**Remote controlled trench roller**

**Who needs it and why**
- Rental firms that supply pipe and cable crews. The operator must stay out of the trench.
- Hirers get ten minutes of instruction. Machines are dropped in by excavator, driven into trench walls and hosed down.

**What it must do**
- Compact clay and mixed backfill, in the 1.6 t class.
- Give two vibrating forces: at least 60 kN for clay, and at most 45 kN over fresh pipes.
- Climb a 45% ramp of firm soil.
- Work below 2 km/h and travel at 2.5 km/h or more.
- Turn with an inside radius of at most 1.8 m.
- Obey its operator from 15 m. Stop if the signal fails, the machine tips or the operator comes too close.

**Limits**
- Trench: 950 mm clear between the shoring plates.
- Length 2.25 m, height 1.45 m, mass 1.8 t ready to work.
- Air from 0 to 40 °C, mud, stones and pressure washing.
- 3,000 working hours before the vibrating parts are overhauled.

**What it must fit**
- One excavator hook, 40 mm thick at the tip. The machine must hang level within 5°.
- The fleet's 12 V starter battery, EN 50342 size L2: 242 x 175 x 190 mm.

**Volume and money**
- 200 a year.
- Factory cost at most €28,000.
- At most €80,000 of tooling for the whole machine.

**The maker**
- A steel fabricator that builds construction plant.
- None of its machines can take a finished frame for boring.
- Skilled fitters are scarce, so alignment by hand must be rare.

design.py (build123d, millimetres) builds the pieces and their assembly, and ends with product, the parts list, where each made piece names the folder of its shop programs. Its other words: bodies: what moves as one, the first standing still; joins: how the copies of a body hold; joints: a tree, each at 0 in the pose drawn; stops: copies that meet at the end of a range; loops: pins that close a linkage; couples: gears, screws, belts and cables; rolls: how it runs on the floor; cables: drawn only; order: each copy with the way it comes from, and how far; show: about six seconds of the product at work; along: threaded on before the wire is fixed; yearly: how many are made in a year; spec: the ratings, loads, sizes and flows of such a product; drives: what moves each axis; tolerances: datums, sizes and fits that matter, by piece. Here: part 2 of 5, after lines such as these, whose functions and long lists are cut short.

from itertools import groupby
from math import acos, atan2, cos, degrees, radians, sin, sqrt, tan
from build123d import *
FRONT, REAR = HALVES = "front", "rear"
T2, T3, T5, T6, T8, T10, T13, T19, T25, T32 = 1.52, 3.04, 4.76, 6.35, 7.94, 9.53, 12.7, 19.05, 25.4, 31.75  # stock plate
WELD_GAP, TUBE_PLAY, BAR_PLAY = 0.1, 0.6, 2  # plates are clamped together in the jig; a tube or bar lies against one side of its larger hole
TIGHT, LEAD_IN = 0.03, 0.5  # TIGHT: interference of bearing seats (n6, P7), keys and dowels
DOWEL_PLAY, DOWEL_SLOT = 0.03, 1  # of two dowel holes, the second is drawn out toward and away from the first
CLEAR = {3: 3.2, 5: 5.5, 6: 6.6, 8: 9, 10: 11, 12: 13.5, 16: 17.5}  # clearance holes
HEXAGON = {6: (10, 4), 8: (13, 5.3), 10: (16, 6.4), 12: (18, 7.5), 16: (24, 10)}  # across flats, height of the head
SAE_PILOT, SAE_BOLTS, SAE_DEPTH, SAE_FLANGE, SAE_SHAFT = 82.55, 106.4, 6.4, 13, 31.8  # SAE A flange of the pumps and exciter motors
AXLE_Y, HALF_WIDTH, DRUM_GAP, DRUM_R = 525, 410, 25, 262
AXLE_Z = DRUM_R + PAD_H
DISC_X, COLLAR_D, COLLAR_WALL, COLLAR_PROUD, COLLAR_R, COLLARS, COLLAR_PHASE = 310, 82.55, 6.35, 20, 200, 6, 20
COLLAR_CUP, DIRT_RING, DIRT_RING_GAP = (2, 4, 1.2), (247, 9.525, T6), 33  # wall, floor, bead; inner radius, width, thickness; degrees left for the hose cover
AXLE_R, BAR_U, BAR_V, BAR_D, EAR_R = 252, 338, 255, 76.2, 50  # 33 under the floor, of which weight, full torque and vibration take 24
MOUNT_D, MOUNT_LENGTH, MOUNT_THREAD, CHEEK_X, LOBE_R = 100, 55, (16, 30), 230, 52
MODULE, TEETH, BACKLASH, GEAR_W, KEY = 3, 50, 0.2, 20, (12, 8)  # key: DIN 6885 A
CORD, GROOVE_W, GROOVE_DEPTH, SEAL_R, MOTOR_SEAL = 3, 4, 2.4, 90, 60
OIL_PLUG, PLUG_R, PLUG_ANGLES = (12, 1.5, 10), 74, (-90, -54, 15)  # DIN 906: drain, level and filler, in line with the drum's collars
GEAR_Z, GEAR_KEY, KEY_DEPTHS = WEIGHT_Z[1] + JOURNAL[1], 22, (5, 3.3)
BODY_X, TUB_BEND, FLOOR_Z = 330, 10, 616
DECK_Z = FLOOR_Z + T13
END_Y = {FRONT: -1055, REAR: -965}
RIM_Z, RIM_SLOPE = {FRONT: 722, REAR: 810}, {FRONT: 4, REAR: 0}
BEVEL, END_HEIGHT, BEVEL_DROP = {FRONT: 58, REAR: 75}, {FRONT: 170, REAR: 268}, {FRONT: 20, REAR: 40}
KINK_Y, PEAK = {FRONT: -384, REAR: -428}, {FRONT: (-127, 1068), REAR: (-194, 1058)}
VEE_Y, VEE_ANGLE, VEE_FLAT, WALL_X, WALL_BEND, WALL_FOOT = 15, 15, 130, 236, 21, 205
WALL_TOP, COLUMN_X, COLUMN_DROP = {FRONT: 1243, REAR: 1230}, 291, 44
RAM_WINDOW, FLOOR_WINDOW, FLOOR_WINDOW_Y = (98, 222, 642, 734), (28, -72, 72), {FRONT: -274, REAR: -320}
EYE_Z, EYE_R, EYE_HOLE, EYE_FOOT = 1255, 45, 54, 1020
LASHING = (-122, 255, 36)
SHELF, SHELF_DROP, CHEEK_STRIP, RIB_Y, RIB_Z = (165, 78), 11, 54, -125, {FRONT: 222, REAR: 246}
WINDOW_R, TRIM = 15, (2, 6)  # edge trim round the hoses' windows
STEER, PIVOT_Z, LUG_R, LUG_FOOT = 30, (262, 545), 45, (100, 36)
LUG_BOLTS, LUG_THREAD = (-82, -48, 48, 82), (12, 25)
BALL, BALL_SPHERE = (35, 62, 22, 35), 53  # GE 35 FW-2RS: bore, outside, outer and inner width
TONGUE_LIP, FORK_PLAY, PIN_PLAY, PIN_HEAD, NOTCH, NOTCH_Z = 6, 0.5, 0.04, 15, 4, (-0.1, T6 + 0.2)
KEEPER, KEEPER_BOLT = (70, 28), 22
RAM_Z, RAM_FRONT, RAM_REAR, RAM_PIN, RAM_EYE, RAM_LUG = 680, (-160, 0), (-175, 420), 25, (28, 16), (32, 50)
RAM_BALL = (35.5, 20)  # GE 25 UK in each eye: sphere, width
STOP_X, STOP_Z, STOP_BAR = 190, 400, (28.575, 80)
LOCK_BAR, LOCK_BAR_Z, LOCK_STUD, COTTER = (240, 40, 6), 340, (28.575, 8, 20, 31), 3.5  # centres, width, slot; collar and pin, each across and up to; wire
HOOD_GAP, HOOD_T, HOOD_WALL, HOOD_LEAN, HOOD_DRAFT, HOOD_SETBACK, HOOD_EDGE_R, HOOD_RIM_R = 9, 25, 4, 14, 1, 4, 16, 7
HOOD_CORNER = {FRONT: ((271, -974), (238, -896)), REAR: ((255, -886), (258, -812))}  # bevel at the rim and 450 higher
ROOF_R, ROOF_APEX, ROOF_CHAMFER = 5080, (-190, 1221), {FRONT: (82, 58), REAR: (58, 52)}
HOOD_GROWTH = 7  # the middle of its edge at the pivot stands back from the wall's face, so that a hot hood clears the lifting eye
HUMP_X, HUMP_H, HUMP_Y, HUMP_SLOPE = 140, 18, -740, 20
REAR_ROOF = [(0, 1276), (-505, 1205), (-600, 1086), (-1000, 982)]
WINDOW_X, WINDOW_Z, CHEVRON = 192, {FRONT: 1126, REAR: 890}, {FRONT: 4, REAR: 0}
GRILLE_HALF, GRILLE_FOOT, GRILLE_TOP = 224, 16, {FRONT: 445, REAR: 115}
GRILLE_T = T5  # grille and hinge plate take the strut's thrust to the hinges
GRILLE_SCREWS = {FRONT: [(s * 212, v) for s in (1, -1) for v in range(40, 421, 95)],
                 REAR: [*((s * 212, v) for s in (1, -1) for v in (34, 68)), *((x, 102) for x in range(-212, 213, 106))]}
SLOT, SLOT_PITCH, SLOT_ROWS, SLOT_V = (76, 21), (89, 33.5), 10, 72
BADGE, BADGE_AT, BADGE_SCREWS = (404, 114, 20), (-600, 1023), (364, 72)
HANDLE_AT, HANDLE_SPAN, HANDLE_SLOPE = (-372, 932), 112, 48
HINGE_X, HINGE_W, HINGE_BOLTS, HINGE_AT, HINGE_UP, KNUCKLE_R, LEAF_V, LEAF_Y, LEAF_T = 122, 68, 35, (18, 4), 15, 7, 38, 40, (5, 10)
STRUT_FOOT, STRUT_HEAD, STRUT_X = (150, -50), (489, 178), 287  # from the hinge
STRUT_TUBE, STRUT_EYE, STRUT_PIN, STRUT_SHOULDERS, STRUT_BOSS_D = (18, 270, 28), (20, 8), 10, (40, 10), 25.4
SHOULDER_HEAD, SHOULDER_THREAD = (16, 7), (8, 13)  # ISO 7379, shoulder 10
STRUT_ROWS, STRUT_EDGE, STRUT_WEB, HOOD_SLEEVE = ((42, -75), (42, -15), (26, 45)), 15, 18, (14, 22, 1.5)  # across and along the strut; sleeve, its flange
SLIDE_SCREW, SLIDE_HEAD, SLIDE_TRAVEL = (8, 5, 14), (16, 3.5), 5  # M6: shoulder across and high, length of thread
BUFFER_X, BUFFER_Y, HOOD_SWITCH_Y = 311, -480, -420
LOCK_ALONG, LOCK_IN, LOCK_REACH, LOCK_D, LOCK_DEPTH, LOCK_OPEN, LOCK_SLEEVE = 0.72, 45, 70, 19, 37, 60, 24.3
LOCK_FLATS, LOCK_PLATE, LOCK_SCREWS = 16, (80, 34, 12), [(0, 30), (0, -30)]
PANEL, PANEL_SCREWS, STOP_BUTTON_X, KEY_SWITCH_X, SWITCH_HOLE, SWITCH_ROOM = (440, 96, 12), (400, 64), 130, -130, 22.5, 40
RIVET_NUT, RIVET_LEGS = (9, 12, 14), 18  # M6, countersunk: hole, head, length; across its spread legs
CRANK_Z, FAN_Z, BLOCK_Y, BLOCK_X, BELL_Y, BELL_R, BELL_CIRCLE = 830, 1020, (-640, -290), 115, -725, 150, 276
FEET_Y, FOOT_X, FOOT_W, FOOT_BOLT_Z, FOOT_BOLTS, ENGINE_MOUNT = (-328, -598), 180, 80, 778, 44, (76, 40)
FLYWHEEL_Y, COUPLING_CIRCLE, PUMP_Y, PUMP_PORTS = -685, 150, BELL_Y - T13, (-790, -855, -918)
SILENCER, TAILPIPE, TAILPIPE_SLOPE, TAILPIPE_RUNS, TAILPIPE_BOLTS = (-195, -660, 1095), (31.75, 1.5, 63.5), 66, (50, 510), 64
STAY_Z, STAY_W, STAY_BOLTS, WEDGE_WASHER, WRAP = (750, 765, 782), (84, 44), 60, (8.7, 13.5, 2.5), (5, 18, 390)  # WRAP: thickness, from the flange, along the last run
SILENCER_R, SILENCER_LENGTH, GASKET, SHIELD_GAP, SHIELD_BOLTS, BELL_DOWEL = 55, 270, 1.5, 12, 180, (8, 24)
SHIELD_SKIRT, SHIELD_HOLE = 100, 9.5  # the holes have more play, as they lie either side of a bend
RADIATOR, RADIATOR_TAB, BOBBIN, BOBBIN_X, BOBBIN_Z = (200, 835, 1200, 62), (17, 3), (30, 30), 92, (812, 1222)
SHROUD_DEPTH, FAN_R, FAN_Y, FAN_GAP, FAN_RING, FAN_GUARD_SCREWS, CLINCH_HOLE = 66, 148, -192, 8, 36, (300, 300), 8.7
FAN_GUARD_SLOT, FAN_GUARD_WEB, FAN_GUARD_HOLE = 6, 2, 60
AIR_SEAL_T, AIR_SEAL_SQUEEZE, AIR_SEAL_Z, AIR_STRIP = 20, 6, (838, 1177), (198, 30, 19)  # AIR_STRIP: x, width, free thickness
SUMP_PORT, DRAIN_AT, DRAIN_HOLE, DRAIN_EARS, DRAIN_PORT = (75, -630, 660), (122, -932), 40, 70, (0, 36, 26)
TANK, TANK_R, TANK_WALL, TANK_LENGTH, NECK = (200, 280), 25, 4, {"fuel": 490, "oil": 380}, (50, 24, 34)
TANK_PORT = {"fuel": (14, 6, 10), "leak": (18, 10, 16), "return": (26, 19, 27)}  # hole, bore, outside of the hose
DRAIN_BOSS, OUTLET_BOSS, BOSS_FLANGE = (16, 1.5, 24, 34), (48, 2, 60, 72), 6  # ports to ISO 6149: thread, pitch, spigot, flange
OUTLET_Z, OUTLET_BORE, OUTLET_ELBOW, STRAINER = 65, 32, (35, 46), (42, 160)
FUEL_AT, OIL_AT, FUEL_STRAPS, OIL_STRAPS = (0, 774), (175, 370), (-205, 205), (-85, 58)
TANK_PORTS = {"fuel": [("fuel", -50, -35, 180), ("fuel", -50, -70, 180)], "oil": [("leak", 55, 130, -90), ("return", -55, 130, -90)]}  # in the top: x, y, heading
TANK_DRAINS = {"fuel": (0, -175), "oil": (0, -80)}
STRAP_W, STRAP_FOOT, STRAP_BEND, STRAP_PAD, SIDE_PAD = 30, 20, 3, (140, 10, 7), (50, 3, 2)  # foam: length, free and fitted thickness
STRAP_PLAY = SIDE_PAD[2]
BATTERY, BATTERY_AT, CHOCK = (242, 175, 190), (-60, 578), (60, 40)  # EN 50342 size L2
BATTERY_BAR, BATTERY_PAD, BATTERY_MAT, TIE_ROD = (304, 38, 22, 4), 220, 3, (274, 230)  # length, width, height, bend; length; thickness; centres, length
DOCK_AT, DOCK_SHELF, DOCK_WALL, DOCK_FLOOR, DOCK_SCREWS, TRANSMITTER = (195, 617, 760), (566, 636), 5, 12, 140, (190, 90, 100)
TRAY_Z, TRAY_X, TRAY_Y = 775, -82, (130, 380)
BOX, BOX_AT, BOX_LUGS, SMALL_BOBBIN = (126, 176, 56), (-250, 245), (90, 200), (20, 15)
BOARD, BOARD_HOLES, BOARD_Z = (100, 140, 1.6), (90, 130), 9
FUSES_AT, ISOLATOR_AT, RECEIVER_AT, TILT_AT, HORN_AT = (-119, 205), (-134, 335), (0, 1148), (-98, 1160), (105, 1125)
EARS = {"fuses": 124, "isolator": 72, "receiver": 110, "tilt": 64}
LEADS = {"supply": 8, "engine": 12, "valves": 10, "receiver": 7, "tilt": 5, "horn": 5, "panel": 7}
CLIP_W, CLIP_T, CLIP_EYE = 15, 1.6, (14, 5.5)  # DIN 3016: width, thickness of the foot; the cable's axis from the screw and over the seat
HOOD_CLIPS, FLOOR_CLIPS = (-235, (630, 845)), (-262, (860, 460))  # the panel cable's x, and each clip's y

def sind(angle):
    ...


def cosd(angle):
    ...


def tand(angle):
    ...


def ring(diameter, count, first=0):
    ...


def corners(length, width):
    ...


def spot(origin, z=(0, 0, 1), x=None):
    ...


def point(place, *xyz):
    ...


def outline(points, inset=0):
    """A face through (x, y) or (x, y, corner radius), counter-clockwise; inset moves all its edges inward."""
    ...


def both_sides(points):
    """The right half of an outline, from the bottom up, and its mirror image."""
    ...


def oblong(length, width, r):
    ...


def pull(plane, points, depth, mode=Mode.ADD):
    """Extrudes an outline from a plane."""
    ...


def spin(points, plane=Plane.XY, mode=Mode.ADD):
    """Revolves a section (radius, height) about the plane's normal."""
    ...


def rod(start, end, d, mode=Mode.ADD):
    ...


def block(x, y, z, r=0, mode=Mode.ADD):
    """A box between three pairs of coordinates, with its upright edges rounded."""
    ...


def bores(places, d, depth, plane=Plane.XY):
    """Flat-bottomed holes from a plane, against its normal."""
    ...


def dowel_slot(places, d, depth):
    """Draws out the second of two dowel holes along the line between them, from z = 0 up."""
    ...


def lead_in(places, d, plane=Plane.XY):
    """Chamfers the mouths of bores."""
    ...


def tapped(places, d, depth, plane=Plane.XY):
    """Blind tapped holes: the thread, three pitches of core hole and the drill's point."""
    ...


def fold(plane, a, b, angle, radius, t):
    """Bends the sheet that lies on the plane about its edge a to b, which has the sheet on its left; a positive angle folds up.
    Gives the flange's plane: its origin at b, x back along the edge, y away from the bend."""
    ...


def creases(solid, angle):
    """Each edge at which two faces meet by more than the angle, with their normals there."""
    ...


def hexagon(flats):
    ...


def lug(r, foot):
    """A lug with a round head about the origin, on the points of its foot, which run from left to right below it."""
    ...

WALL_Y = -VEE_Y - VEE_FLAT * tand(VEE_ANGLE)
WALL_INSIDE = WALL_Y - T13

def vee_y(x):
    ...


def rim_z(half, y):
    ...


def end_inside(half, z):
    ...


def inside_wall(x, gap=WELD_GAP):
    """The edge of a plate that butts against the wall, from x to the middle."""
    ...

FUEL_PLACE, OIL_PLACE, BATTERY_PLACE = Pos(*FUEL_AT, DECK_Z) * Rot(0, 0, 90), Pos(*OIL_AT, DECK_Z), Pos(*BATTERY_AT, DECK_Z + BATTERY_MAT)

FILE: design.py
TANK_STRAPS = [*(FUEL_PLACE * Pos(0, y) for y in FUEL_STRAPS), *(OIL_PLACE * Pos(0, y) for y in OIL_STRAPS)]
STRAP_FEET = [at * Pos(s * (TANK[0] / 2 + STRAP_PLAY + STRAP_FOOT), 0) for at in TANK_STRAPS for s in (1, -1)]
TIE_RODS = [BATTERY_PLACE * Pos(s * TIE_ROD[0] / 2, 0) for s in (1, -1)]
FLOOR_CLIP_SEATS = [Pos(FLOOR_CLIPS[0] - CLIP_EYE[0], y, DECK_Z) for y in FLOOR_CLIPS[1]]
ENGINE_FEET = [(s * FOOT_X, y) for s in (1, -1) for y in FEET_Y]
TANK_PLACES = {"fuel": FUEL_PLACE, "oil": OIL_PLACE}
DRAINS = {kind: at * Pos(TANK_DRAINS[kind]) * Rot(180, 0, 0) for kind, at in TANK_PLACES.items()}
OUTLET_SEAT = Plane((-TANK[0] / 2, 0, OUTLET_Z), (0, -1, 0), (-1, 0, 0))  # low in the middle of the inboard wall
DRAIN_SCREWS = [(DRAIN_AT[0] + s * DRAIN_EARS / 2, DRAIN_AT[1]) for s in (1, -1)]


def make_floor(half):
    x, y = BODY_X - T8 - WELD_GAP, end_inside(half, FLOOR_Z) + WELD_GAP
    bevel = BEVEL[half] - T8 * (2 - sqrt(2)) + WELD_GAP
    edge, knee = inside_wall(x)
    top = Plane.XY.offset(T13)
    with BuildPart() as floor:
        pull(Plane.XY, both_sides([(x - bevel, y, 12), (x, y + bevel, 12), (*edge, 12), knee]), T13)
        block((-FLOOR_WINDOW[0], FLOOR_WINDOW[0]), [FLOOR_WINDOW_Y[half] + end for end in FLOOR_WINDOW[1:]], (0, T13), WINDOW_R, Mode.SUBTRACT)
        if half == FRONT:
            bores(ENGINE_FEET, CLEAR[10], T13, top)
            block((SILENCER[0] - 28, SILENCER[0] + 28), (-1004, -924), (0, T13), 25, Mode.SUBTRACT)
            bores([DRAIN_AT], DRAIN_HOLE, T13, top)
            bores(DRAIN_SCREWS, 6, T13, top)
        else:
            bores([(-at.position.X, -at.position.Y) for at in STRAP_FEET + TIE_RODS], 8, T13, top)
            bores([(-at.position.X, -at.position.Y) for at in DRAINS.values()], DRAIN_HOLE, T13, top)
            bores([(-at.position.X, -at.position.Y) for at in FLOOR_CLIP_SEATS], 6, T13, top)
    return floor.part


def make_front_floor():
    return make_floor(FRONT)


def make_rear_floor():
    return make_floor(REAR)


def make_wall_rib():
    x = CHEEK_X - T13 - WELD_GAP
    with BuildPart() as rib:
        pull(Plane.XY, both_sides([(x, RIB_Y), *inside_wall(x)]), T19)
    return rib.part


MOUNTS = [(-AXLE_Y + s * BAR_U, AXLE_Z + BAR_V) for s in (-1, 1)]


def make_cheek():
    (outer, z), (inner, _), (eye_y, eye_z, eye_d), r = *MOUNTS, LASHING, LOBE_R
    edge = inside_wall(CHEEK_X)[0][1]
    with BuildPart() as cheek:
        pull(Plane.XY, [(edge, FLOOR_Z), (outer - r, FLOOR_Z), (outer - r, z - r, r), (outer + r, z - r, r), (outer + r, z + 33, 20), (-AXLE_Y, FLOOR_Z - 22, 400),
                        (inner - 110, z + 33, 60), (inner - r + 10, z - r, r), (edge - CHEEK_STRIP, z - r - 8, 16), (edge - CHEEK_STRIP, eye_z + 55, 30), (eye_y - 48, eye_z + 20, 30),
                        (eye_y - 48, WALL_FOOT, 46), (edge, WALL_FOOT)], T13)
        bores(MOUNTS, CLEAR[16], T13, Plane.XY.offset(T13))
        bores([(eye_y - 4, eye_z + 24)], eye_d * 2 / 3, T13, Plane.XY.offset(T13))
    return cheek.part


def make_hinge_shelf():
    with BuildPart() as shelf:
        pull(Plane.XY, both_sides([(SHELF[0], 0), (SHELF[0], SHELF[1], 10)]), T10)
        bores([(s * HINGE_X + b * HINGE_BOLTS / 2, HOOD_SETBACK + HINGE_AT[0] + LEAF_Y) for s in (1, -1) for b in (1, -1)], 8, T10, Plane.XY.offset(T10))
    return shelf.part


def make_lifting_eye():
    with BuildPart() as eye:
        pull(Plane.XY, [(-WALL_Y, EYE_FOOT), (-WALL_Y, WALL_TOP[REAR]), (EYE_R, EYE_Z - 10), (EYE_R, EYE_Z + EYE_R, EYE_R), (-EYE_R, EYE_Z + EYE_R, EYE_R), (-EYE_R, EYE_Z - 25, 45), (30, EYE_FOOT)], T19)
        bores([(0, EYE_Z)], EYE_HOLE, T19, Plane.XY.offset(T19))
    return eye.part


PIVOT_SEAT = Plane.XZ.offset(-WALL_Y)


def keeper_holes(pin):
    return [(s * KEEPER_BOLT, -(pin / 2 - NOTCH + 0.2 + KEEPER[1] / 2)) for s in (1, -1)]


def pivot_blank(t, bore, stock=0):
    """A tongue or fork plate about z = 0, with stock on its foot. Each is finished loose and bolted to its wall."""
    (half, high), low = LUG_FOOT, WALL_Y - stock
    with BuildPart(mode=Mode.PRIVATE) as plate:
        pull(Plane.XY.offset(-t / 2), lug(LUG_R, [(-half, WALL_Y + high, 8), (-half, low), (half, low), (half, WALL_Y + high, 8)]), t)
        bores([(0, 0)], bore, t, Plane.XY.offset(t / 2))
    return plate.part


def make_tongue():
    top = Plane.XY.offset(T32 / 2)
    with BuildPart() as tongue:
        add(pivot_blank(T32, BALL[1] - TONGUE_LIP))
        bores([(0, 0)], BALL[1] - TIGHT, T32 / 2 + BALL[2] / 2, top)
        lead_in([(0, 0)], BALL[1] - TIGHT, top)
        tapped([(x, 0) for x in LUG_BOLTS], *LUG_THREAD, PIVOT_SEAT)
    return tongue.part


def make_fork_plate():
    top = Plane.XY.offset(T25 / 2)
    with BuildPart() as plate:
        add(pivot_blank(T25, BALL[0]))
        lead_in([(0, 0)], BALL[0], top)
        bores(keeper_holes(BALL[0]), 8, T25, top)
        tapped([(x, 0) for x in LUG_BOLTS], *LUG_THREAD, PIVOT_SEAT)
    return plate.part


def make_lug(r, foot, t, pin):
    with BuildPart() as plate:
        pull(Plane.XY, lug(r, foot), t)
        bores([(0, 0)], pin, t, Plane.XY.offset(t))
        bores(keeper_holes(pin), 8, t, Plane.XY.offset(t))
    return plate.part


def make_steering_lug():
    x = RAM_FRONT[0]
    return make_lug(RAM_LUG[0], [(p - x, vee_y(p) + WELD_GAP) for p in (x - RAM_LUG[1], -VEE_FLAT, x + RAM_LUG[1])], T13, RAM_PIN)


def make_anchor_lug():
    return make_lug(RAM_LUG[0], [(s * RAM_LUG[1], -RAM_LUG[1]) for s in (-1, 1)], T13, RAM_PIN)


def make_anchor():
    with BuildPart() as anchor:
        pull(Plane.XY, both_sides([(RAM_LUG[1] + 25, 0), (RAM_LUG[1] + 12, RAM_Z - DECK_Z + 38, 10)]), T19)
    return anchor.part


PIVOT_GRIP, RAM_GRIP = BALL[3] + 2 * FORK_PLAY + 2 * T25, RAM_BALL[1] + 2 * FORK_PLAY + 2 * T13


def pin_profile(d, grip):
    r = (d - PIN_PLAY) / 2
    return [(r - 1, -grip - 4), (r, -grip - 1), (r, PIN_HEAD - 1), (r - 1, PIN_HEAD)]


def make_pin(d, grip):
    """z = 0 is the top of the upper lug, where the keeper enters the notch."""
    with BuildPart() as pin:
        spin([(0, -grip - 4), *pin_profile(d, grip), (0, PIN_HEAD)])
        block((-d, d), (-d, NOTCH - d / 2), NOTCH_Z, mode=Mode.SUBTRACT)
    return pin.part


def make_pivot_pin():
    return make_pin(BALL[0], PIVOT_GRIP)


def make_ram_pin():
    return make_pin(RAM_PIN, RAM_GRIP)


def make_keeper():
    with BuildPart() as keeper:
        pull(Plane.XY, oblong(*KEEPER, 8), T6)
        bores([(KEEPER_BOLT, 0), (-KEEPER_BOLT, 0)], CLEAR[8], T6, Plane.XY.offset(T6))
    return keeper.part


def make_steering_stop():
    with BuildPart() as stop:
        Box(STOP_BAR[0], STOP_BAR[0], STOP_BAR[1])
    return stop.part


COTTER_Z = LOCK_STUD[1] + T13 + 0.5 + COTTER / 2


def lock_stud_profile():
    collar, seat, d, tip = LOCK_STUD
    return [(d / 2 - 2, tip), (d / 2, tip - 2), (d / 2, seat), (collar / 2, seat)]


def make_lock_stud():
    """Stands on a cheek, and takes the lock bar."""
    with BuildPart() as stud:
        spin([(0, LOCK_STUD[3]), *lock_stud_profile(), (LOCK_STUD[0] / 2, 0), (0, 0)])
        rod((-LOCK_STUD[2], 0, COTTER_Z), (LOCK_STUD[2], 0, COTTER_Z), COTTER + 0.5, Mode.SUBTRACT)
    return stud.part


def make_lock_bar():
    """Locks the joint for crane, transport and service, on one stud of each frame; it bears the cylinder's 9.3 kN. It is drawn stowed."""
    (centres, width, slot), hole = LOCK_BAR, LOCK_STUD[2] + 1
    with BuildPart() as bar:
        with BuildSketch():
            with Locations((centres / 2, 0)):
                SlotCenterToCenter(centres, width)
            Circle(hole / 2, mode=Mode.SUBTRACT)
            with Locations((centres - slot / 4, 0)):
                SlotCenterToCenter(slot, hole, mode=Mode.SUBTRACT)
        extrude(amount=T13)
    return bar.part


def make_buffer_tab():
    with BuildPart() as tab:
        pull(Plane.XY.offset(-T6), [(-16, -22, 8), (BODY_X - T8 - BUFFER_X, -22), (BODY_X - T8 - BUFFER_X, 22), (-16, 22, 8)], T6)
        bores([(0, 0)], 6, T6)
    return tab.part


STRUT_BOSS_LENGTH = BODY_X - T8 - STRUT_X - STRUT_EYE[1] / 2 - 1


def make_pin_boss():
    with BuildPart() as boss:
        r, bore = STRUT_BOSS_D / 2, STRUT_PIN / 2 + 0.1
        spin([(bore, 0), (bore, -STRUT_BOSS_LENGTH), (r - 0.5, -STRUT_BOSS_LENGTH), (r, 0.5 - STRUT_BOSS_LENGTH), (r, 0)])
    return boss.part


def make_pin_bracket():
    """Carries the end of the strut's pin or of the lock's. The origin is on the pin, at the face that its shoulder meets; z points to the tub's side."""
    leg, half, bend = Plane.XY.offset(-T8), 20, 8
    with BuildPart() as bracket:
        pull(leg, [(-half, -22), (half, -22), (half, 16, 12), (-half, 16, 12)], T8)
        foot = fold(leg, (-half, -22), (half, -22), 90, bend, T8)
        pull(foot, [(0, 0), (2 * half, 0), (2 * half, STRUT_SHOULDERS[0] - bend), (0, STRUT_SHOULDERS[0] - bend)], T8)
        bores([(0, 0)], SHOULDER_THREAD[0], T8)
    return bracket.part


def make_chock():
    """Keeps a tank or the battery from sliding."""
    with BuildPart() as chock:
        pull(Plane.XY, both_sides([(CHOCK[0] / 2, 0), (CHOCK[0] / 2, CHOCK[1], 12)]), T5)
    return chock.part


BOX_PLACE = Pos(*BOX_AT, TRAY_Z + SMALL_BOBBIN[1])
BOX_FEET = [(BOX_AT[0] + x, BOX_AT[1] + y) for x, y in corners(*BOX_LUGS)]
TRAY_SCREWS = [*((FUSES_AT[0], FUSES_AT[1] + s * EARS["fuses"] / 2) for s in (1, -1)), *((ISOLATOR_AT[0] + s * EARS["isolator"] / 2, ISOLATOR_AT[1]) for s in (1, -1))]


def make_tray():
    x, (near, far), under = T8 + WELD_GAP - BODY_X, TRAY_Y, Plane.XY.offset(-T6)
    with BuildPart() as tray:
        pull(under, [(x, near), (TRAY_X, near, 10), (TRAY_X, far), (x, far)], T6)
        lip = fold(under, (TRAY_X, far), (x, far), -90, 7, T6)
        pull(lip, [(0, 0), (TRAY_X - x, 0), (TRAY_X - x, 24, 6), (0, 24)], T6)
        bores(BOX_FEET + TRAY_SCREWS, 6, T6)
    return tray.part


DOCK_HOLES = [(s * DOCK_SCREWS / 2, 0) for s in (1, -1)]


def make_dock_shelf():
    """The origin is the dock's middle."""
    x0, x1, (near, far), under = -TRANSMITTER[0] / 2, BODY_X - T8 - WELD_GAP - DOCK_AT[0], (y - DOCK_AT[1] for y in DOCK_SHELF), Plane.XY.offset(-T6)
    near += T6 + 7
    with BuildPart() as shelf:
        pull(under, [(x0, near), (x1, near), (x1, far), (x0, far, 10)], T6)
        lip = fold(under, (x0, near), (x1, near), -90, 7, T6)
        pull(lip, [(0, 0), (x1 - x0, 0), (x1 - x0, 24, 6), (0, 24)], T6)
        bores(DOCK_HOLES, 6, T6)
    return shelf.part


# ---------------------------------------------------------------- hoods

HAND = {FRONT: -1, REAR: 1}  # struts and locks are on the machine's far side


def across(points, inset=0, reach=BODY_X + 50):
    """An outline in (y, z), drawn out to both sides."""
    return Solid.extrude(Plane.YZ.offset(-reach) * outline(points, inset), (2 * reach, 0, 0))


def hood_foot(half):
    y = end_inside(half, RIM_Z[half] - SHELF_DROP) + HOOD_SETBACK
    return y, rim_z(half, y) + HOOD_GAP


def hinge_point(half):
    return Vector(0, *hood_foot(half)) + Vector(0, *HINGE_AT)


def end_plane(half, depth=0):
    """The hood's leaning end face, seen from outside: x across, y up the slope from the rim."""
    return Plane((0, *hood_foot(half)), (1, 0, 0), (0, -cosd(HOOD_LEAN), sind(HOOD_LEAN))).offset(-depth)


def side_x(half, z):
    return BODY_X - (z - hood_foot(half)[1]) * tand(HOOD_DRAFT)


def side_plane(half, side, y, z, slope=0):
    """A place on the hood's flank, with x rising toward the pivot by the slope."""
    out, along = Vector(side, 0, tand(HOOD_DRAFT)).normalized(), Vector(0, cosd(slope), sind(slope))
    return Plane((side * side_x(half, z), y, z), along - out * along.dot(out), out)


def badge_plane(side):
    """The name plate lies on the flank, without a recess, so that the hood leaves its mould"""
    return side_plane(FRONT, side, *BADGE_AT, RIM_SLOPE[FRONT])


def panel_plane():
    (y0, z0), (y1, z1) = REAR_ROOF[1:3]
    return Plane((0, (y0 + y1) / 2, (z0 + z1) / 2), (1, 0, 0), (0, z1 - z0, y0 - y1))


def roof_clip(y):
    """A clip's seat under the rear hood's low roof, for the panel cable at the machine's y; x points to the cable."""
    (y0, z0), (y1, z1) = REAR_ROOF[2:]
    skin = Plane((0, y0, z0), (1, 0, 0), (0, z0 - z1, y1 - y0)).offset(HOOD_T)
    return skin.location * Pos(-HOOD_CLIPS[0] - CLIP_EYE[0], (-y - skin.origin.Y) / skin.y_dir.Y)


def lock_line(half):
    """The lock's (y, z), and the direction from it to the striker, square to the tub's sloping edge."""
    kink, peak = Vector(KINK_Y[half], rim_z(half, KINK_Y[half])), Vector(PEAK[half])
    way = (peak - kink).normalized().rotate(Axis.Z, -90)
    return kink + (peak - kink) * LOCK_ALONG - way * LOCK_IN, way


def lock_plane(half):
    at, way = lock_line(half)
    return side_plane(half, HAND[half], at.X, at.Y, degrees(atan2(way.Y, way.X)))


def striker_point(half):
    return point(lock_plane(half).location, LOCK_REACH, 0, -LOCK_DEPTH)


def flank_place(half, at):
    """On the outside of the tub's far side, level with a point; y is up."""
    return spot((HAND[half] * BODY_X, at.Y, at.Z), (HAND[half], 0, 0), (0, HAND[half], 0))


def strut_end(half, offset):
    return hinge_point(half) + Vector(HAND[half] * STRUT_X, *offset)


def flank_pins(half):
    """The strut's foot and the lock's striker; each bracket's foot lies toward -y."""
    way = lock_line(half)[1]
    return [flank_place(half, strut_end(half, STRUT_FOOT)), flank_place(half, striker_point(half)) * Rot(0, 0, 90 + degrees(atan2(way.Y, HAND[half] * way.X)))]


def strut_seat(half):
    """The strut plate's place on the inner skin, looking into the hood; y points away from the strut's foot."""
    head = strut_end(half, STRUT_HEAD)
    flank = side_plane(half, HAND[half], head.Y, head.Z + (HOOD_T + T10 + STRUT_SHOULDERS[1] / 2) * sind(HOOD_DRAFT), 120).offset(-HOOD_T)
    return Plane(flank.origin, flank.x_dir * HAND[half], -flank.z_dir)


STRUT_SCREWS = [(s * x, y) for s in (1, -1) for x, y in STRUT_ROWS]

def screw_seats(half):
    """Where screws go into the hood, by what they hold; z points out of the skin."""
    inside = end_plane(half, HOOD_T).location * Rot(0, 180, 0)
    seats = {"grille": [inside * Pos(p) for p in GRILLE_SCREWS[half]],
             "lock": [lock_plane(half).offset(-HOOD_T).location * Rot(180, 0, 0) * Pos(p) for p in LOCK_SCREWS]}
    if half == FRONT:
        return seats | {"badge": [badge_plane(s).location * Pos(p) for s in (1, -1) for p in corners(*BADGE_SCREWS)]}
    return seats | {"handle": [side_plane(half, s, *HANDLE_AT, HANDLE_SLOPE).location * Pos(e * HANDLE_SPAN / 2, 0) for s in (1, -1) for e in (1, -1)],
                    "panel": [panel_plane().location * Pos(p) for p in corners(*PANEL_SCREWS)], "clip": [roof_clip(y) for y in HOOD_CLIPS[1]]}


def plain_holes(half):
    """For the lock, the strut's pin and sleeves, and the switches: place, diameter and depth."""
    sleeves = [(strut_seat(half).location * Pos(p), HOOD_SLEEVE[0], HOOD_T + 1) for p in STRUT_SCREWS]
    panel = [(panel_plane().location * Pos(x, 0), SWITCH_ROOM, HOOD_T + 1) for x in (STOP_BUTTON_X, 0, KEY_SWITCH_X)]
    return [(lock_plane(half).location, LOCK_SLEEVE + 0.2, HOOD_T + 1), (strut_seat(half).location, 12, HOOD_WALL + 2), *sleeves, *(panel if half == REAR else [])]


def hood_plan(half, inset, radius):
    """The hood's upright faces: the leaning end, twisted corner bevels and the flanks."""
    (y0, z0), (low, high), sections = hood_foot(half), HOOD_CORNER[half], []
    for z in (z0 - 60, z0 + 640):
        x, y = (a + (b - a) * (z - z0) / 450 for a, b in zip(low, high))
        end = y0 + (z - z0) * tand(HOOD_LEAN) + inset * (1 / cosd(HOOD_LEAN) - 1)
        sections.append(Plane.XY.offset(z) * outline(both_sides([(x, end, radius), (side_x(half, z), y, radius), (side_x(half, z), 100)]), inset))
    return Solid.make_loft([section.outer_wire() for section in sections], ruled=True)


def arched(section, start, angle):
    """A section swept along the front hood's arched roof line."""
    axis = Axis((0, ROOF_APEX[0], ROOF_APEX[1] - ROOF_R), (1, 0, 0))
    return Solid.revolve((Plane((0, *ROOF_APEX), (1, 0, 0), (0, -1, 0)) * section).rotate(axis, start), angle, axis)


def roof(half, inset, radius):
    (wide, high), shoulder = ROOF_CHAMFER[half], side_x(half, ROOF_APEX[1])
    section = outline(both_sides([(shoulder + wide, -700), (shoulder + wide, -high), (shoulder - wide, high, radius)]), inset)
    if half == FRONT:
        return arched(section, -4, 17)
    (y0, z0), (y1, z1), step, tail = REAR_ROOF
    way, top = Vector(0, y1 - y0, z1 - z0).normalized(), (2 * y1 - step[0], 2 * z1 - step[1])
    bar = Solid.extrude(Plane(Vector(0, y0, z0 - high) - way * 200, (1, 0, 0), way) * section, way * 1500)
    return (bar & across([(50, 600), (50, top[1]), top, (*step, 20), tail, (tail[0], 600)], inset, 500)).solid()


def hood_shape(half, inset):
    """The hood's outer form, or a form that lies inset under it."""
    form = (hood_plan(half, inset, 2.5 * HOOD_EDGE_R) & roof(half, inset, 2.5 * HOOD_EDGE_R)).solid()
    radius, low = (HOOD_EDGE_R if inset < HOOD_EDGE_R else HOOD_T + 3) - inset, hood_foot(half)[1] + 40
    return form.fillet(radius, [e for e, a, b in creases(form, 5) if (e @ 0.5).Z > low and (e @ 0.5).Y < -30 and max(a.Y, b.Y) < 0.9])


def hump(inset):
    run, top = 1 / tand(HUMP_SLOPE), ROOF_CHAMFER[FRONT][1] + HUMP_H
    ridge = arched(outline(both_sides([(HUMP_X + 1.6 * HUMP_H * run, top - 1.6 * HUMP_H), (HUMP_X, top, 40)]), inset), -3, 12)
    return ridge & across([(100, 1100), (100, 1400), (HUMP_Y + 170 * run, 1400), (HUMP_Y - 130 * run, 1100)], inset)


def hood_envelope(half, inset=0):
    form = hood_shape(half, inset) + hump(inset) if half == FRONT else hood_shape(half, inset)
    return form & Solid.extrude(Plane.XY.offset(600) * outline(both_sides([(400, -1200), (400, vee_y(400)), (VEE_FLAT, WALL_Y - HOOD_GROWTH)]), inset), (0, 0, 800))


def under_rim(half):
    (y0, z0), (peak_y, peak_z), kink, gap = hood_foot(half), PEAK[half], KINK_Y[half], HOOD_GAP / 2
    return [(y0 - 100, 600), (200, 600), (200, peak_z + gap), (peak_y - gap, peak_z + gap, 12), (kink - gap / 2, rim_z(half, kink) + HOOD_GAP, 20), (y0 - 100, z0 - 100 * tand(RIM_SLOPE[half]))]


def window(half, inset=0):
    top = WINDOW_Z[half]
    shape = outline(both_sides([(WINDOW_X, 600), (WINDOW_X, top + WINDOW_X * tand(CHEVRON[half]), 4), *([(0, top)] if CHEVRON[half] else [])]), -inset)
    return Solid.extrude(Plane.XZ.offset(50 - END_Y[half]) * shape, (0, 260, 0))


def with_true_planes(solid):
    """The same solid, with the flat faces of a loft as planes."""
    flat = lambda face: face.geom_type == GeomType.BSPLINE and face.area > 30000 and face.normal_at(0, 0).get_angle(face.normal_at(1, 1)) < 0.1
    return Solid(Shell([Face(face.outer_wire(), face.inner_wires()) if flat(face) else face for face in solid.faces()]))


def hood_form(half, inset=0):
    """The double-walled hood as one lump; inset by a wall, the air inside it."""
    with BuildPart(mode=Mode.PRIVATE) as form:
        add(hood_envelope(half, inset))
        for hollow in (hood_shape(half, HOOD_T - inset), across(under_rim(half), -inset), window(half, inset)):
            add(hollow, mode=Mode.SUBTRACT)
        fillet([edge for edge, *_ in creases(form.solid(), 35)], HOOD_RIM_R - 0.8 * inset)
        add(with_true_planes(form.part), mode=Mode.REPLACE)
    return form.part


def make_hood(half):
    with BuildPart() as hood:
        add(hood_form(half))
        add(hood_form(half, HOOD_WALL), mode=Mode.SUBTRACT)
        r, head = RIVET_NUT[0] / 2, RIVET_NUT[1] / 2
        countersunk = Solid.revolve(Plane.XZ * outline([(0, -2 * HOOD_WALL), (r, -2 * HOOD_WALL), (r, r - head), (head + 1, 1), (0, 1)]), 360, Axis.Z)
        add([at * countersunk for seats in screw_seats(half).values() for at in seats], mode=Mode.SUBTRACT)
        add([at * Pos(0, 0, -depth) * Solid.make_cylinder(d / 2, depth + 1) for at, d, depth in plain_holes(half)], mode=Mode.SUBTRACT)
    return hood.part


def make_front_hood():
    return make_hood(FRONT)


def make_rear_hood():
    return make_hood(REAR)


LEAF_HOLES = [(s * HINGE_X + b * HINGE_BOLTS / 2, LEAF_V) for s in (1, -1) for b in (1, -1)]


def make_end_plate(half):
    """Closes the hood's window from inside, and carries the hood on its hinges. Its slots run from the middle of the screws:
    they locate the hood, and let it grow or shrink by 2.5 mm at each screw, where 50 K ask 2.3."""
    screws, slot = [Vector(p) for p in GRILLE_SCREWS[half]], SLIDE_SCREW[0] + 0.2
    middle = (min(screws, key=lambda p: p.Y).Y + max(screws, key=lambda p: p.Y).Y) / 2
    with BuildPart() as plate:
        with BuildSketch():
            add(outline(both_sides([(GRILLE_HALF, GRILLE_FOOT, 6), (GRILLE_HALF, GRILLE_TOP[half], 10)])))
            with Locations(LEAF_HOLES):
                Circle(CLEAR[8] / 2, mode=Mode.SUBTRACT)
            with Locations([Location(p, degrees(atan2(p.Y - middle, p.X))) for p in screws]):
                SlotCenterToCenter(SLIDE_TRAVEL, slot, mode=Mode.SUBTRACT)
            if half == FRONT:
                columns = [k * SLOT_PITCH[0] for k in (-1.5, -0.5, 0.5, 1.5)]
                with Locations([Location((x, SLOT_V + row * SLOT_PITCH[1] + abs(x) * tand(CHEVRON[half])), CHEVRON[half] * x / abs(x)) for x in columns for row in range(SLOT_ROWS)]):
                    RectangleRounded(*SLOT, 3, mode=Mode.SUBTRACT)
        extrude(amount=GRILLE_T)
    return plate.part


def make_grille():
    return make_end_plate(FRONT)


def make_hinge_plate():
    return make_end_plate(REAR)


def make_name_plate():
    with BuildPart() as plate:
        pull(Plane.XY, oblong(*BADGE), T2)
        bores(corners(*BADGE_SCREWS), CLEAR[6], T2, Plane.XY.offset(T2))
    return plate.part


def make_control_panel():
    with BuildPart() as panel:
        pull(Plane.XY, oblong(*PANEL), T3)
        face = Plane.XY.offset(T3)
        bores(corners(*PANEL_SCREWS), CLEAR[6], T3, face)
        bores([(x, 0) for x in (STOP_BUTTON_X, 0, KEY_SWITCH_X)], SWITCH_HOLE, T3, face)
    return panel.part


def make_strut_plate():
    """Bolted through both skins of the hood on six sleeves, which pass on the strut's push at 1 MPa. The strut's twist, 5.8 N m,
    asks 24 N of each corner screw. The strut's tube lies between the legs."""
    (wide, low), (_, middle), (narrow, high), edge = *STRUT_ROWS, STRUT_EDGE
    with BuildPart() as plate:
        pull(Plane.XY, both_sides([(STRUT_WEB, -STRUT_WEB, 10), (wide - edge, low - edge, 10), (wide + edge, low - edge, 14), (wide + edge, middle + edge, 30), (narrow + edge - 3, high + edge, 14)]), T10)
        bores(STRUT_SCREWS, 6, T10, Plane.XY.offset(T10))
        bores([(0, 0)], SHOULDER_THREAD[0], T10, Plane.XY.offset(T10))
    return plate.part


def make_lock_hook():
    """The outer flank of its slot is a ramp, which finds the pin and draws the hood down by up to 3.5 mm."""
    r = STRUT_PIN / 2 + 0.3
    slot = [(-8, -r, 3), (r, -r, 4), (r, 4, 20), (6, 30), (-18, 30), (-8, 4, 20)]
    with BuildPart() as hook:
        with BuildSketch():
            add(outline([(-13, -13, 12), (LOCK_REACH + 21, -24, 20), (LOCK_REACH + 17, 22, 5), (40, 14), (-13, 13, 12)]))
            add(Pos(LOCK_REACH, 0) * outline(slot), mode=Mode.SUBTRACT)
            Rectangle(8.2, 8.2, mode=Mode.SUBTRACT)
        extrude(amount=T3)
    return hook.part


def lock_sleeve_profile():
    r = LOCK_SLEEVE / 2
    return [(r - LEAD_IN, 0), (r, -LEAD_IN), (r, -HOOD_T)]


def make_lock_sleeve():
    """The lock's nut clamps on this, and not across the hood's hollow wall."""
    bore = LOCK_D / 2 + 0.25
    with BuildPart() as sleeve:
        spin([(bore, 0), *lock_sleeve_profile(), (bore, -HOOD_T)])
    return sleeve.part


def make_lock_plate():
    """Screwed to the hood's inner skin. Its double-D hole, for a 19 x 16 cam lock, keeps the lock from turning."""
    length, width, r = LOCK_PLATE
    with BuildSketch() as hole:
        Circle(LOCK_D / 2 + 0.15)
        Rectangle(LOCK_FLATS + 0.3, 2 * LOCK_D, mode=Mode.INTERSECT)
    with BuildPart() as plate:
        pull(Plane.XY, oblong(width, length, r), T3)
        extrude(hole.sketch, T3, mode=Mode.SUBTRACT)
        bores(LOCK_SCREWS, CLEAR[6], T3, Plane.XY.offset(T3))
    return plate.part


# ---------------------------------------------------------------- engine bay and rear bay

FOOT_Z = DECK_Z + ENGINE_MOUNT[1]
BELL_DOWELS = ring(BELL_CIRCLE, 2, 30)
STAY_HOLES = [(SILENCER[0] + s * STAY_BOLTS / 2, STAY_Z[1]) for s in (1, -1)]


def make_engine_foot():
    """The origin is the top of its rubber mount; the engine lies toward -x."""
    bend = BLOCK_X - FOOT_X + T6 + 8
    height = FOOT_BOLT_Z - FOOT_Z - T6 - 8
    with BuildPart() as foot:
        pull(Plane.XY, [(bend, -FOOT_W / 2), (32, -FOOT_W / 2, 20), (32, FOOT_W / 2, 20), (bend, FOOT_W / 2)], T6)
        upright = fold(Plane.XY, (bend, FOOT_W / 2), (bend, -FOOT_W / 2), 90, 8, T6)
        pull(upright, [(0, 0), (FOOT_W, 0), (FOOT_W, height + 20, 10), (0, height + 20, 10)], T6)
        bores([(0, 0)], CLEAR[10], T6, Plane.XY.offset(T6))
        bores([((FOOT_W + s * FOOT_BOLTS) / 2, height) for s in (1, -1)], CLEAR[10], T6, upright.offset(T6))
    return foot.part


def pump_blank():
    with BuildPart(mode=Mode.PRIVATE) as plate:
        with BuildSketch():
            Circle(BELL_R + 4)
            tip, low, high = SILENCER[0] - STAY_W[0] / 2, STAY_Z[0] - CRANK_Z, STAY_Z[2] - CRANK_Z
            add(outline([(tip, low - 2, 8), (-90, low - 30), (-90, high + 40), (tip, high + 4, 8)]))  # ear for the tail pipe's stay
            Circle(SAE_PILOT / 2, mode=Mode.SUBTRACT)
        extrude(amount=T13)
        bores([(x, z - CRANK_Z) for x, z in STAY_HOLES], 8, T13, Plane.XY.offset(T13))
        bores(ring(BELL_CIRCLE, 6), CLEAR[10], T13, Plane.XY.offset(T13))
        bores(ring(SAE_BOLTS, 2, 90), 10, T13, Plane.XY.offset(T13))
        bores(BELL_DOWELS, BELL_DOWEL[0] + DOWEL_PLAY, T13, Plane.XY.offset(T13))
    return plate.part


def make_pump_plate():
    with BuildPart() as plate:
        add(pump_blank())
        dowel_slot(BELL_DOWELS, BELL_DOWEL[0] + DOWEL_PLAY, T13)
    return plate.part


PIPE_START, PIPE_WAY = Vector(SILENCER) - Vector(0, GASKET, 0), Vector(0, -cosd(TAILPIPE_SLOPE), -sind(TAILPIPE_SLOPE))
PIPE_KNEE = Vector(0, -TAILPIPE_RUNS[0] - TAILPIPE[2] * sind(TAILPIPE_SLOPE), TAILPIPE[2] * (cosd(TAILPIPE_SLOPE) - 1))


def along_pipe(bore, d, start, last):
    """A tube on the tail pipe's line, which leaves the silencer's outlet toward -y."""
    first = TAILPIPE_RUNS[0]
    with BuildPart(mode=Mode.PRIVATE) as tube:
        with BuildLine(Plane.YZ) as path:
            Line((-start, 0), (-first, 0))
            JernArc((-first, 0), (-1, 0), TAILPIPE[2], TAILPIPE_SLOPE)
            PolarLine((PIPE_KNEE.Y, PIPE_KNEE.Z), last, 180 + TAILPIPE_SLOPE)
        with BuildSketch(Plane.XZ.offset(start)):
            Circle(d / 2)
            Circle(bore / 2, mode=Mode.SUBTRACT)
        sweep(path=path.wire())
    return tube.part


def make_tail_pipe():
    d, wall, _ = TAILPIPE
    with BuildPart() as pipe:
        add(along_pipe(d - 2 * wall, d, 0, TAILPIPE_RUNS[1]))
    return pipe.part


def make_pipe_stay():
    """Ties the pipe to the pump plate, in the machine's coordinates. It stands square to the pipe: stiff across it, and soft along it for its growth.
    The pipe's first two modes then lie at about 100 and 200 Hz; the engine fires at 65."""
    (wide, narrow), (low, _, high), x, seat = STAY_W, STAY_Z, SILENCER[0], upright(PUMP_Y)
    with BuildPart() as stay:
        pull(seat, [(x - wide / 2, low, 6), (x + wide / 2, low, 6), (x + wide / 2, high), (x - wide / 2, high)], T3)
        arm = fold(seat, (x + wide / 2, high), (x - wide / 2, high), TAILPIPE_SLOPE, 4, T3)
        pipe = arm.to_local_coords(PIPE_START + PIPE_KNEE).Y
        pull(arm, [(0, 0), (wide, 0), (wide, 12), ((wide + narrow) / 2, pipe - 4, 2), ((wide - narrow) / 2, pipe - 4, 2), (0, 12)], T3)
        bores([(wide / 2, pipe)], TAILPIPE[0] + 2 * WELD_GAP, T3, arm.offset(T3))
        bores(STAY_HOLES, CLEAR[8], T3, seat.offset(T3))
    return stay.part


def make_exhaust_wrap():
    """Keeps the pipe's heat from the plastic hood; it is wound on past the stay."""
    with BuildPart() as wrap:
        add(along_pipe(TAILPIPE[0], TAILPIPE[0] + 2 * WRAP[0], *WRAP[1:]))
        at = Plane(Vector(PIPE_START.X, PUMP_Y, STAY_Z[2]) - PIPE_START, (1, 0, 0), -PIPE_WAY)
        pull(at.offset(-4), oblong(STAY_W[0], 2 * abs(at.to_local_coords(PIPE_KNEE).Y), 0), 16, Mode.SUBTRACT)
    return wrap.part


def make_oval_flange(bore, t, rise=0):
    with BuildPart() as flange:
        pull(Plane.XY, oblong(TAILPIPE_BOLTS + 28, 52, 20), t)
        bores([(0, rise)], bore, t, Plane.XY.offset(t))
        bores(ring(TAILPIPE_BOLTS, 2), CLEAR[8], t, Plane.XY.offset(t))
    return flange.part


def make_pipe_flange():
    return make_oval_flange(TAILPIPE[0] + TUBE_PLAY, T5, TUBE_PLAY / 2 - WELD_GAP)


SHIELD_PLACE = Pos(SILENCER) * Pos(0, SILENCER_LENGTH / 2, SILENCER_R + SHIELD_GAP)
SHIELD_SEATS = [Pos(0, s * SHIELD_BOLTS / 2, -SILENCER_R - SHIELD_GAP) * Rot(0, angle, 0) * Pos(0, 0, SILENCER_R + SHIELD_GAP) for angle in (0, -90) for s in (1, -1)]  # on top and in the skirt


def make_heat_shield():
    """Stands between the silencer and the plastic hood, with air on both sides. Its skirt reaches below the silencer."""
    half, flat = SILENCER_LENGTH / 2, 18
    with BuildPart() as shield:
        pull(Plane.XY, [(-flat, -half), (40, -half, 10), (40, half, 10), (-flat, half)], T2)
        side = fold(Plane.XY, (-flat, half), (-flat, -half), -90, SILENCER_R + SHIELD_GAP - flat, T2)
        pull(side, [(0, 0), (2 * half, 0), (2 * half, SHIELD_SKIRT, 10), (0, SHIELD_SKIRT, 10)], T2)
        for seat in SHIELD_SEATS:
            bores([(0, 0)], SHIELD_HOLE, T2, Plane(seat).offset(T2))
    return shield.part


RADIATOR_Y = WALL_INSIDE - BOBBIN[1] - RADIATOR_TAB[1] - RADIATOR[3]
RING_R = FAN_R + FAN_GAP
SHROUD = (RADIATOR[0] - 2, RING_R + 18)
SHROUD_SCREWS = [(s, z) for s in (1, -1) for z in (FAN_Z - 130, FAN_Z + 130)]


def make_shroud():
    """The origin is the fan's centre on the outer face; z points into the radiator."""
    (half, high), bend, corner = SHROUD, 2, 3
    wide, tall, lip = half - corner, high - corner, SHROUD_DEPTH - T2 - bend - 1
    with BuildPart() as shroud:
        with BuildSketch():
            Rectangle(2 * half, 2 * high)
            Circle(RING_R + T2 + WELD_GAP, mode=Mode.SUBTRACT)
            with Locations(corners(*FAN_GUARD_SCREWS)):
                Circle(CLINCH_HOLE / 2, mode=Mode.SUBTRACT)
        extrude(amount=T2)
        for s in (1, -1):
            side = fold(Plane.XY, (s * half, -s * tall), (s * half, s * tall), 90, bend, T2)
            pull(side, [(0, 0), (2 * tall, 0), (2 * tall, SHROUD_DEPTH + 40, 6), (0, SHROUD_DEPTH + 40, 6)], T2)
            end = fold(Plane.XY, (s * wide, s * high), (-s * wide, s * high), 90, bend, T2)
            pull(end, [(0, 0), (2 * wide, 0), (2 * wide, lip), (0, lip)], T2)
        for s, z in SHROUD_SCREWS:
            rod((s * (half - 1), z - FAN_Z, SHROUD_DEPTH + 25), (s * (half + 6), z - FAN_Z, SHROUD_DEPTH + 25), CLEAR[6], Mode.SUBTRACT)
    return shroud.part


def make_fan_ring():
    """Stands in the shroud's opening, round two thirds of the blades' depth. Its gap is 2.7% of the fan's diameter; at the stops of the engine's mounts the fan takes 6 mm of it."""
    with BuildPart() as collar:
        with BuildSketch():
            Circle(RING_R + T2)
            Circle(RING_R, mode=Mode.SUBTRACT)
        extrude(amount=FAN_RING)
    return collar.part


def make_fan_guard():
    """One of two halves, 19 mm from the blades, and 12 with the engine at its stops; ISO 13857 asks 10 mm behind such slots."""
    (half, high), slot, spoke = SHROUD, FAN_GUARD_SLOT, 2.5
    with BuildPart() as guard:
        with BuildSketch():
            add(outline([(0.5, -high), (half, -high, 10), (half, high, 10), (0.5, high)]))
            Circle(FAN_GUARD_HOLE / 2, mode=Mode.SUBTRACT)
            r = FAN_GUARD_HOLE / 2 + 1.5 * slot
            while r + slot / 2 < RING_R:
                margin, span = degrees((spoke + slot / 2) / r), 90 if r < RING_R / 2 else 45
                for first in range(-90, 90, span):
                    SlotArc(Edge.make_circle(r, start_angle=first + margin * (1.5 if first == -90 else 1), end_angle=first + span - margin * (1.5 if first + span == 90 else 1)), slot, mode=Mode.SUBTRACT)
                r += slot + FAN_GUARD_WEB
            with Locations(corners(*FAN_GUARD_SCREWS)[2:]):
                Circle(CLEAR[6] / 2, mode=Mode.SUBTRACT)
        extrude(amount=T2)
    return guard.part


def make_air_seal():
    """Closes the gap between radiator and wall at top and bottom, so that no hot air goes back to the fan. Drawn free."""
    edge, (tab, t) = RADIATOR_Y + RADIATOR[3] - AIR_SEAL_SQUEEZE, RADIATOR_TAB
    notch = [(BOBBIN_X - tab - t, edge), (BOBBIN_X - tab, edge + t), (BOBBIN_X + tab, edge + t), (BOBBIN_X + tab + t, edge)]
    with BuildPart() as seal:
        pull(Plane.XY, both_sides([*notch, (RADIATOR[0], edge), *inside_wall(RADIATOR[0], 0)]), AIR_SEAL_T)
    return seal.part


def tank_form(kind, inset=0):
    (width, height), (neck, rise, _), length = TANK, NECK, TANK_LENGTH[kind]
    with BuildPart(mode=Mode.PRIVATE) as form:
        with Locations((0, 0, height / 2)):
            Box(width - 2 * inset, length - 2 * inset, height - 2 * inset)
        fillet(form.edges(), TANK_R - inset)
        r, top, root = neck / 2 - inset, height - inset, 6 + inset
        spin([(0, top - 2), (r + root + 1, top - 2), (r + root + 1, top), (r, top, root), (r, top + rise, 7 - 0.8 * inset), (0, top + rise)])
    return form.part


def make_tank(kind):
    with BuildPart() as tank:
        add(tank_form(kind))
        add(tank_form(kind, TANK_WALL), mode=Mode.SUBTRACT)
        bores([(0, 0)], NECK[2], 2 * TANK_WALL, Plane.XY.offset(TANK[1] + NECK[1]))
        for port, x, y, _ in TANK_PORTS[kind]:
            bores([(x, y)], TANK_PORT[port][0], 2 * TANK_WALL, Plane.XY.offset(TANK[1]))
        bores([TANK_DRAINS[kind]], DRAIN_BOSS[2], 2 * TANK_WALL, Plane.XY.offset(2 * TANK_WALL))
        if kind == "oil":
            bores([(0, 0)], OUTLET_BOSS[2], 2 * TANK_WALL, OUTLET_SEAT)
    return tank.part


def make_fuel_tank():
    return make_tank("fuel")


def make_oil_tank():
    return make_tank("oil")


def make_tank_strap():
    """It is drawn down onto the floor, and presses through foam pads."""
    (width, height), radius = TANK, TANK_R
    top, half = Plane.XY.offset(height + STRAP_PAD[2]), width / 2 + STRAP_PLAY - radius
    leg_length, hole = top.origin.Z - radius - STRAP_BEND - T2, STRAP_FOOT - STRAP_BEND - T2
    with BuildPart() as strap:
        pull(top, [(0, -STRAP_W / 2), (half, -STRAP_W / 2), (half, STRAP_W / 2), (0, STRAP_W / 2)], T2)
        leg = fold(top, (half, -STRAP_W / 2), (half, STRAP_W / 2), -90, radius, T2)
        pull(leg, [(0, 0), (STRAP_W, 0), (STRAP_W, leg_length), (0, leg_length)], T2)
        foot = fold(leg, (STRAP_W, leg_length), (0, leg_length), 90, STRAP_BEND, T2)
        pull(foot, [(0, 0), (STRAP_W, 0), (STRAP_W, hole + 13, 6), (0, hole + 13, 6)], T2)
        bores([(STRAP_W / 2, hole)], CLEAR[8], T2, foot.offset(T2))
        mirror(about=Plane.YZ)
    return strap.part


def make_battery_strap():
    """A channel across the battery's top. Two tie rods draw it down until its pad is squeezed 30%: 790 N, five times the battery's weight, and 55 MPa in the channel."""
    length, width, height, bend = BATTERY_BAR
    half, flat, leg = length / 2, width / 2 - bend - T3, height - bend - T3
    with BuildPart() as strap:
        pull(Plane.XY, oblong(length, 2 * flat, 0), T3)
        for s in (1, -1):
            side = fold(Plane.XY, (s * half, s * flat), (-s * half, s * flat), 90, bend, T3)
            pull(side, [(0, 0), (length, 0), (length, leg, 8), (0, leg, 8)], T3)
        bores(ring(TIE_ROD[0], 2), CLEAR[8], T3, Plane.XY.offset(T3))
    return strap.part


def make_controller_board():
    with BuildPart() as board:
        pull(Plane.XY, oblong(BOARD[0], BOARD[1], 0), BOARD[2])
        bores(corners(*BOARD_HOLES), CLEAR[3], BOARD[2], Plane.XY.offset(BOARD[2]))
    return board.part


# ---------------------------------------------------------------- standard parts


def shank(d, length, top=0):
    spin([(0, top), (0, top - length), (d / 2 - 0.6, top - length), (d / 2, top + 0.6 - length), (d / 2, top)])


def six_flats(flats, height):
    r = flats / 2
    with BuildPart(mode=Mode.PRIVATE) as prism:
        pull(Plane.XY, hexagon(flats), height)
        spin([(0, 0), (0.99 * r, 0), (1.2 * r, 0.16 * r), (1.2 * r, height - 0.16 * r), (0.99 * r, height), (0, height)], mode=Mode.INTERSECT)
    add(prism.part)


def make_bolt(d, length):
    with BuildPart() as bolt:
        six_flats(*HEXAGON[d])
        shank(d, length)
    return bolt.part


def make_socket_screw(d, length, head, height, r):
    with BuildPart() as screw:
        spin([(0, 0), (head / 2, 0), (head / 2, height, r), (0, height)])
        pull(Plane.XY.offset(0.45 * height), hexagon(min(round(0.8 * d), 0.85 * (head - 2 * r))), height, Mode.SUBTRACT)
        shank(d, length)
    return screw.part


def make_shoulder_screw(shoulder):
    """z = 0 is the shoulder's seat."""
    r, head = SHOULDER_HEAD[0] / 2, SHOULDER_HEAD[1]
    with BuildPart() as screw:
        spin([(0, 0), (STRUT_PIN / 2, 0), (STRUT_PIN / 2, shoulder), (r, shoulder), (r, shoulder + head, 1), (0, shoulder + head)])
        pull(Plane.XY.offset(shoulder + 3), hexagon(5), head, Mode.SUBTRACT)
        shank(*SHOULDER_THREAD)
    return screw.part


def make_slide_screw():
    """z = 0 is the shoulder's seat on the rivet nut; the head leaves the plate free to slide."""
    (d, shoulder, length), (head, height) = SLIDE_SCREW, SLIDE_HEAD
    with BuildPart() as screw:
        spin([(0, 0), (d / 2, 0), (d / 2, shoulder), (head / 2, shoulder), (head / 2, shoulder + height, 2), (0, shoulder + height)])
        pull(Plane.XY.offset(shoulder), hexagon(4), height, Mode.SUBTRACT)
        shank(6, length)
    return screw.part


def make_hood_sleeve():
    """Fills its holes in both skins, and takes the screw's pull; z = 0 is the hood's outside."""
    d, flange, t = HOOD_SLEEVE
    with BuildPart() as sleeve:
        spin([(3.2, -HOOD_T), (d / 2 - LEAD_IN, -HOOD_T), (d / 2, LEAD_IN - HOOD_T), (d / 2, 0), (flange / 2, 0), (flange / 2, t), (3.2, t)])
    return sleeve.part


def make_tie_rod():
    with BuildPart() as stud:
        shank(8, TIE_ROD[1])
    return stud.part


def make_nut(d, flats, height, collar=0):
    with BuildPart() as nut:
        six_flats(flats, height)
        if collar:
            spin([(0, height), (0.47 * flats, height), (0.4 * flats, height + collar), (0, height + collar)])
        Cylinder(d / 2, 3 * (height + collar), mode=Mode.SUBTRACT)
    return nut.part


def make_sleeve(bore, d, height, z=0):
    with BuildPart() as sleeve:
        spin([(bore / 2, z), (d / 2, z), (d / 2, z + height), (bore / 2, z + height)])
    return sleeve.part


def make_dowel(d, length):
    with BuildPart() as dowel:
        Cylinder(d / 2, length, align=(Align.CENTER, Align.CENTER, Align.MIN))
        chamfer(dowel.edges().filter_by(GeomType.CIRCLE), d / 10)
    return dowel.part


def make_o_ring(bore):
    with BuildPart() as seal:
        Torus((bore + CORD) / 2, CORD / 2)
    return seal.part


def make_oil_plug():
    with BuildPart() as plug:
        shank(OIL_PLUG[0], OIL_PLUG[2])
        pull(Plane.XY.offset(-5), hexagon(6), 5, Mode.SUBTRACT)
    return plug.part


def make_tank_boss(size, inside):
    """Spun into its hole until flange and spigot weld to the tank's wall; z points out."""
    thread, _, spigot, flange = size
    with BuildPart() as boss:
        spin([(thread / 2, -inside), (spigot / 2, -inside), (spigot / 2, 0), (flange / 2, 0), (flange / 2, BOSS_FLANGE, 2), (thread / 2, BOSS_FLANGE)])
    return boss.part


def make_drain_plug():
    """It ends 3 mm above the floor's underside."""
    with BuildPart() as plug:
        shank(DRAIN_BOSS[0], BOSS_FLANGE + TANK_WALL)
        spin([(0, 0), (11, 0), (11, 3.5, 1), (0, 3.5)])
        pull(Plane.XY.offset(-4), hexagon(8), 8, Mode.SUBTRACT)
    return plug.part


def make_collar_cup():
    """Keeps stones out of the drum, and is pulled for the exciter's oil plugs; z = 0 is the collar's inner end. Its floor lies deep in the collar"""
    (wall, floor, bead), r, end = COLLAR_CUP, COLLAR_D / 2 - COLLAR_WALL, T19 + COLLAR_PROUD
    with BuildPart() as cup:
        spin([(0, -floor), (r - 1, -floor), (r + bead, -1), (r + bead, 0), (r, 0), (r, end), (r + 4, end), (r + 4, end + wall, 1), (r - wall, end + wall), (r - wall, 0, 3), (0, 0)])
    return cup.part


def make_breather():
    with BuildPart() as breather:
        shank(OIL_PLUG[0], OIL_PLUG[2])
        six_flats(17, 7)
        spin([(0, 7), (7.5, 7), (7.5, 15, 3), (0, 15)])
    return breather.part


def make_cotter():
    """Its straight leg lies in the stud's hole; the other one has sprung over the stud."""
    hump = (LOCK_STUD[2] + COTTER) / sqrt(2)
    with BuildPart() as cotter:
        with BuildLine() as path:
            FilletPolyline((22, 0), (-40, 0), (-40, 17), (-24, 17), (-12, hump - 12), (0, hump), (12, hump - 12), (20, hump - 4), radius=5)
        with BuildSketch(Plane.YZ.offset(22)):
            Circle(COTTER / 2)
        sweep(path=path.wire())
    return cotter.part


def make_rivet_nut():
    """As set, with its legs spread behind the hood's skin."""
    r, head, length, back, legs = RIVET_NUT[0] / 2, RIVET_NUT[1] / 2, RIVET_NUT[2], -HOOD_WALL, RIVET_LEGS / 2
    with BuildPart() as nut:
        spin([(3, -length), (r, -length), (r, back - 1.5), (legs, back - 1.5), (legs, back), (r, back), (r, r - head), (head, 0), (3, 0)])
    return nut.part


def make_clinch_nut():
    with BuildPart() as nut:
        spin([(3, -0.9), (CLINCH_HOLE / 2, -0.9), (CLINCH_HOLE / 2, 0), (5.5, 0), (5.5, 4), (3, 4)])
    return nut.part


def make_cable_clip():
    """Its screw draws the loop shut round the cable."""
    (reach, rise), half = CLIP_EYE, CLIP_W / 2
    with BuildPart() as clip:
        pull(Plane.XY, [(-half, -half, 4), (reach, -half), (reach, half), (-half, half, 4)], CLIP_T)
        rod((reach, -half, rise), (reach, half, rise), 2 * rise)
        rod((reach, -half, rise), (reach, half, rise), LEADS["panel"], Mode.SUBTRACT)
        bores([(0, 0)], CLEAR[6], CLIP_T, Plane.XY.offset(CLIP_T))
    return clip.part


def make_edge_trim(window, t):
    """A rubber channel round a window (half width, from, to) in a plate that lies on z = 0."""
    (wall, lip), edge = TRIM, oblong(2 * window[0], window[2] - window[1], WINDOW_R)
    with BuildPart() as trim:
        extrude(Pos(0, 0, -wall) * (outline(edge, -lip) - outline(edge, wall)), t + 2 * wall, dir=(0, 0, 1))
        extrude(outline(edge, -2 * lip) - outline(edge), t, dir=(0, 0, 1), mode=Mode.SUBTRACT)
    return trim.part


def make_foam_pad(length, t, width=STRAP_W):
    """Drawn free, under the face that it sticks to."""
    with BuildPart() as pad:
        pull(Plane.XY.offset(-t), oblong(length, width, 0), t)
    return pad.part

def make_gear_key():
    with BuildPart() as key:
        with BuildSketch():
            SlotOverall(GEAR_KEY, KEY[0])
        extrude(amount=KEY[1])
    return key.part


def make_rubber_mount(d, height, thread, stud):
    """Bonded to two plates: a stud under z = 0, a tapped hole on top."""
    r, plate = d / 2, height / 12
    with BuildPart() as mount:
        spin([(0, 0), (r, 0), (r, plate), (0.92 * r, height / 2, height / 2), (r, height - plate), (r, height), (thread / 2, height), (thread / 2, height - 1.5 * thread), (0, height - 1.5 * thread)])
        shank(thread, stud)
    return mount.part
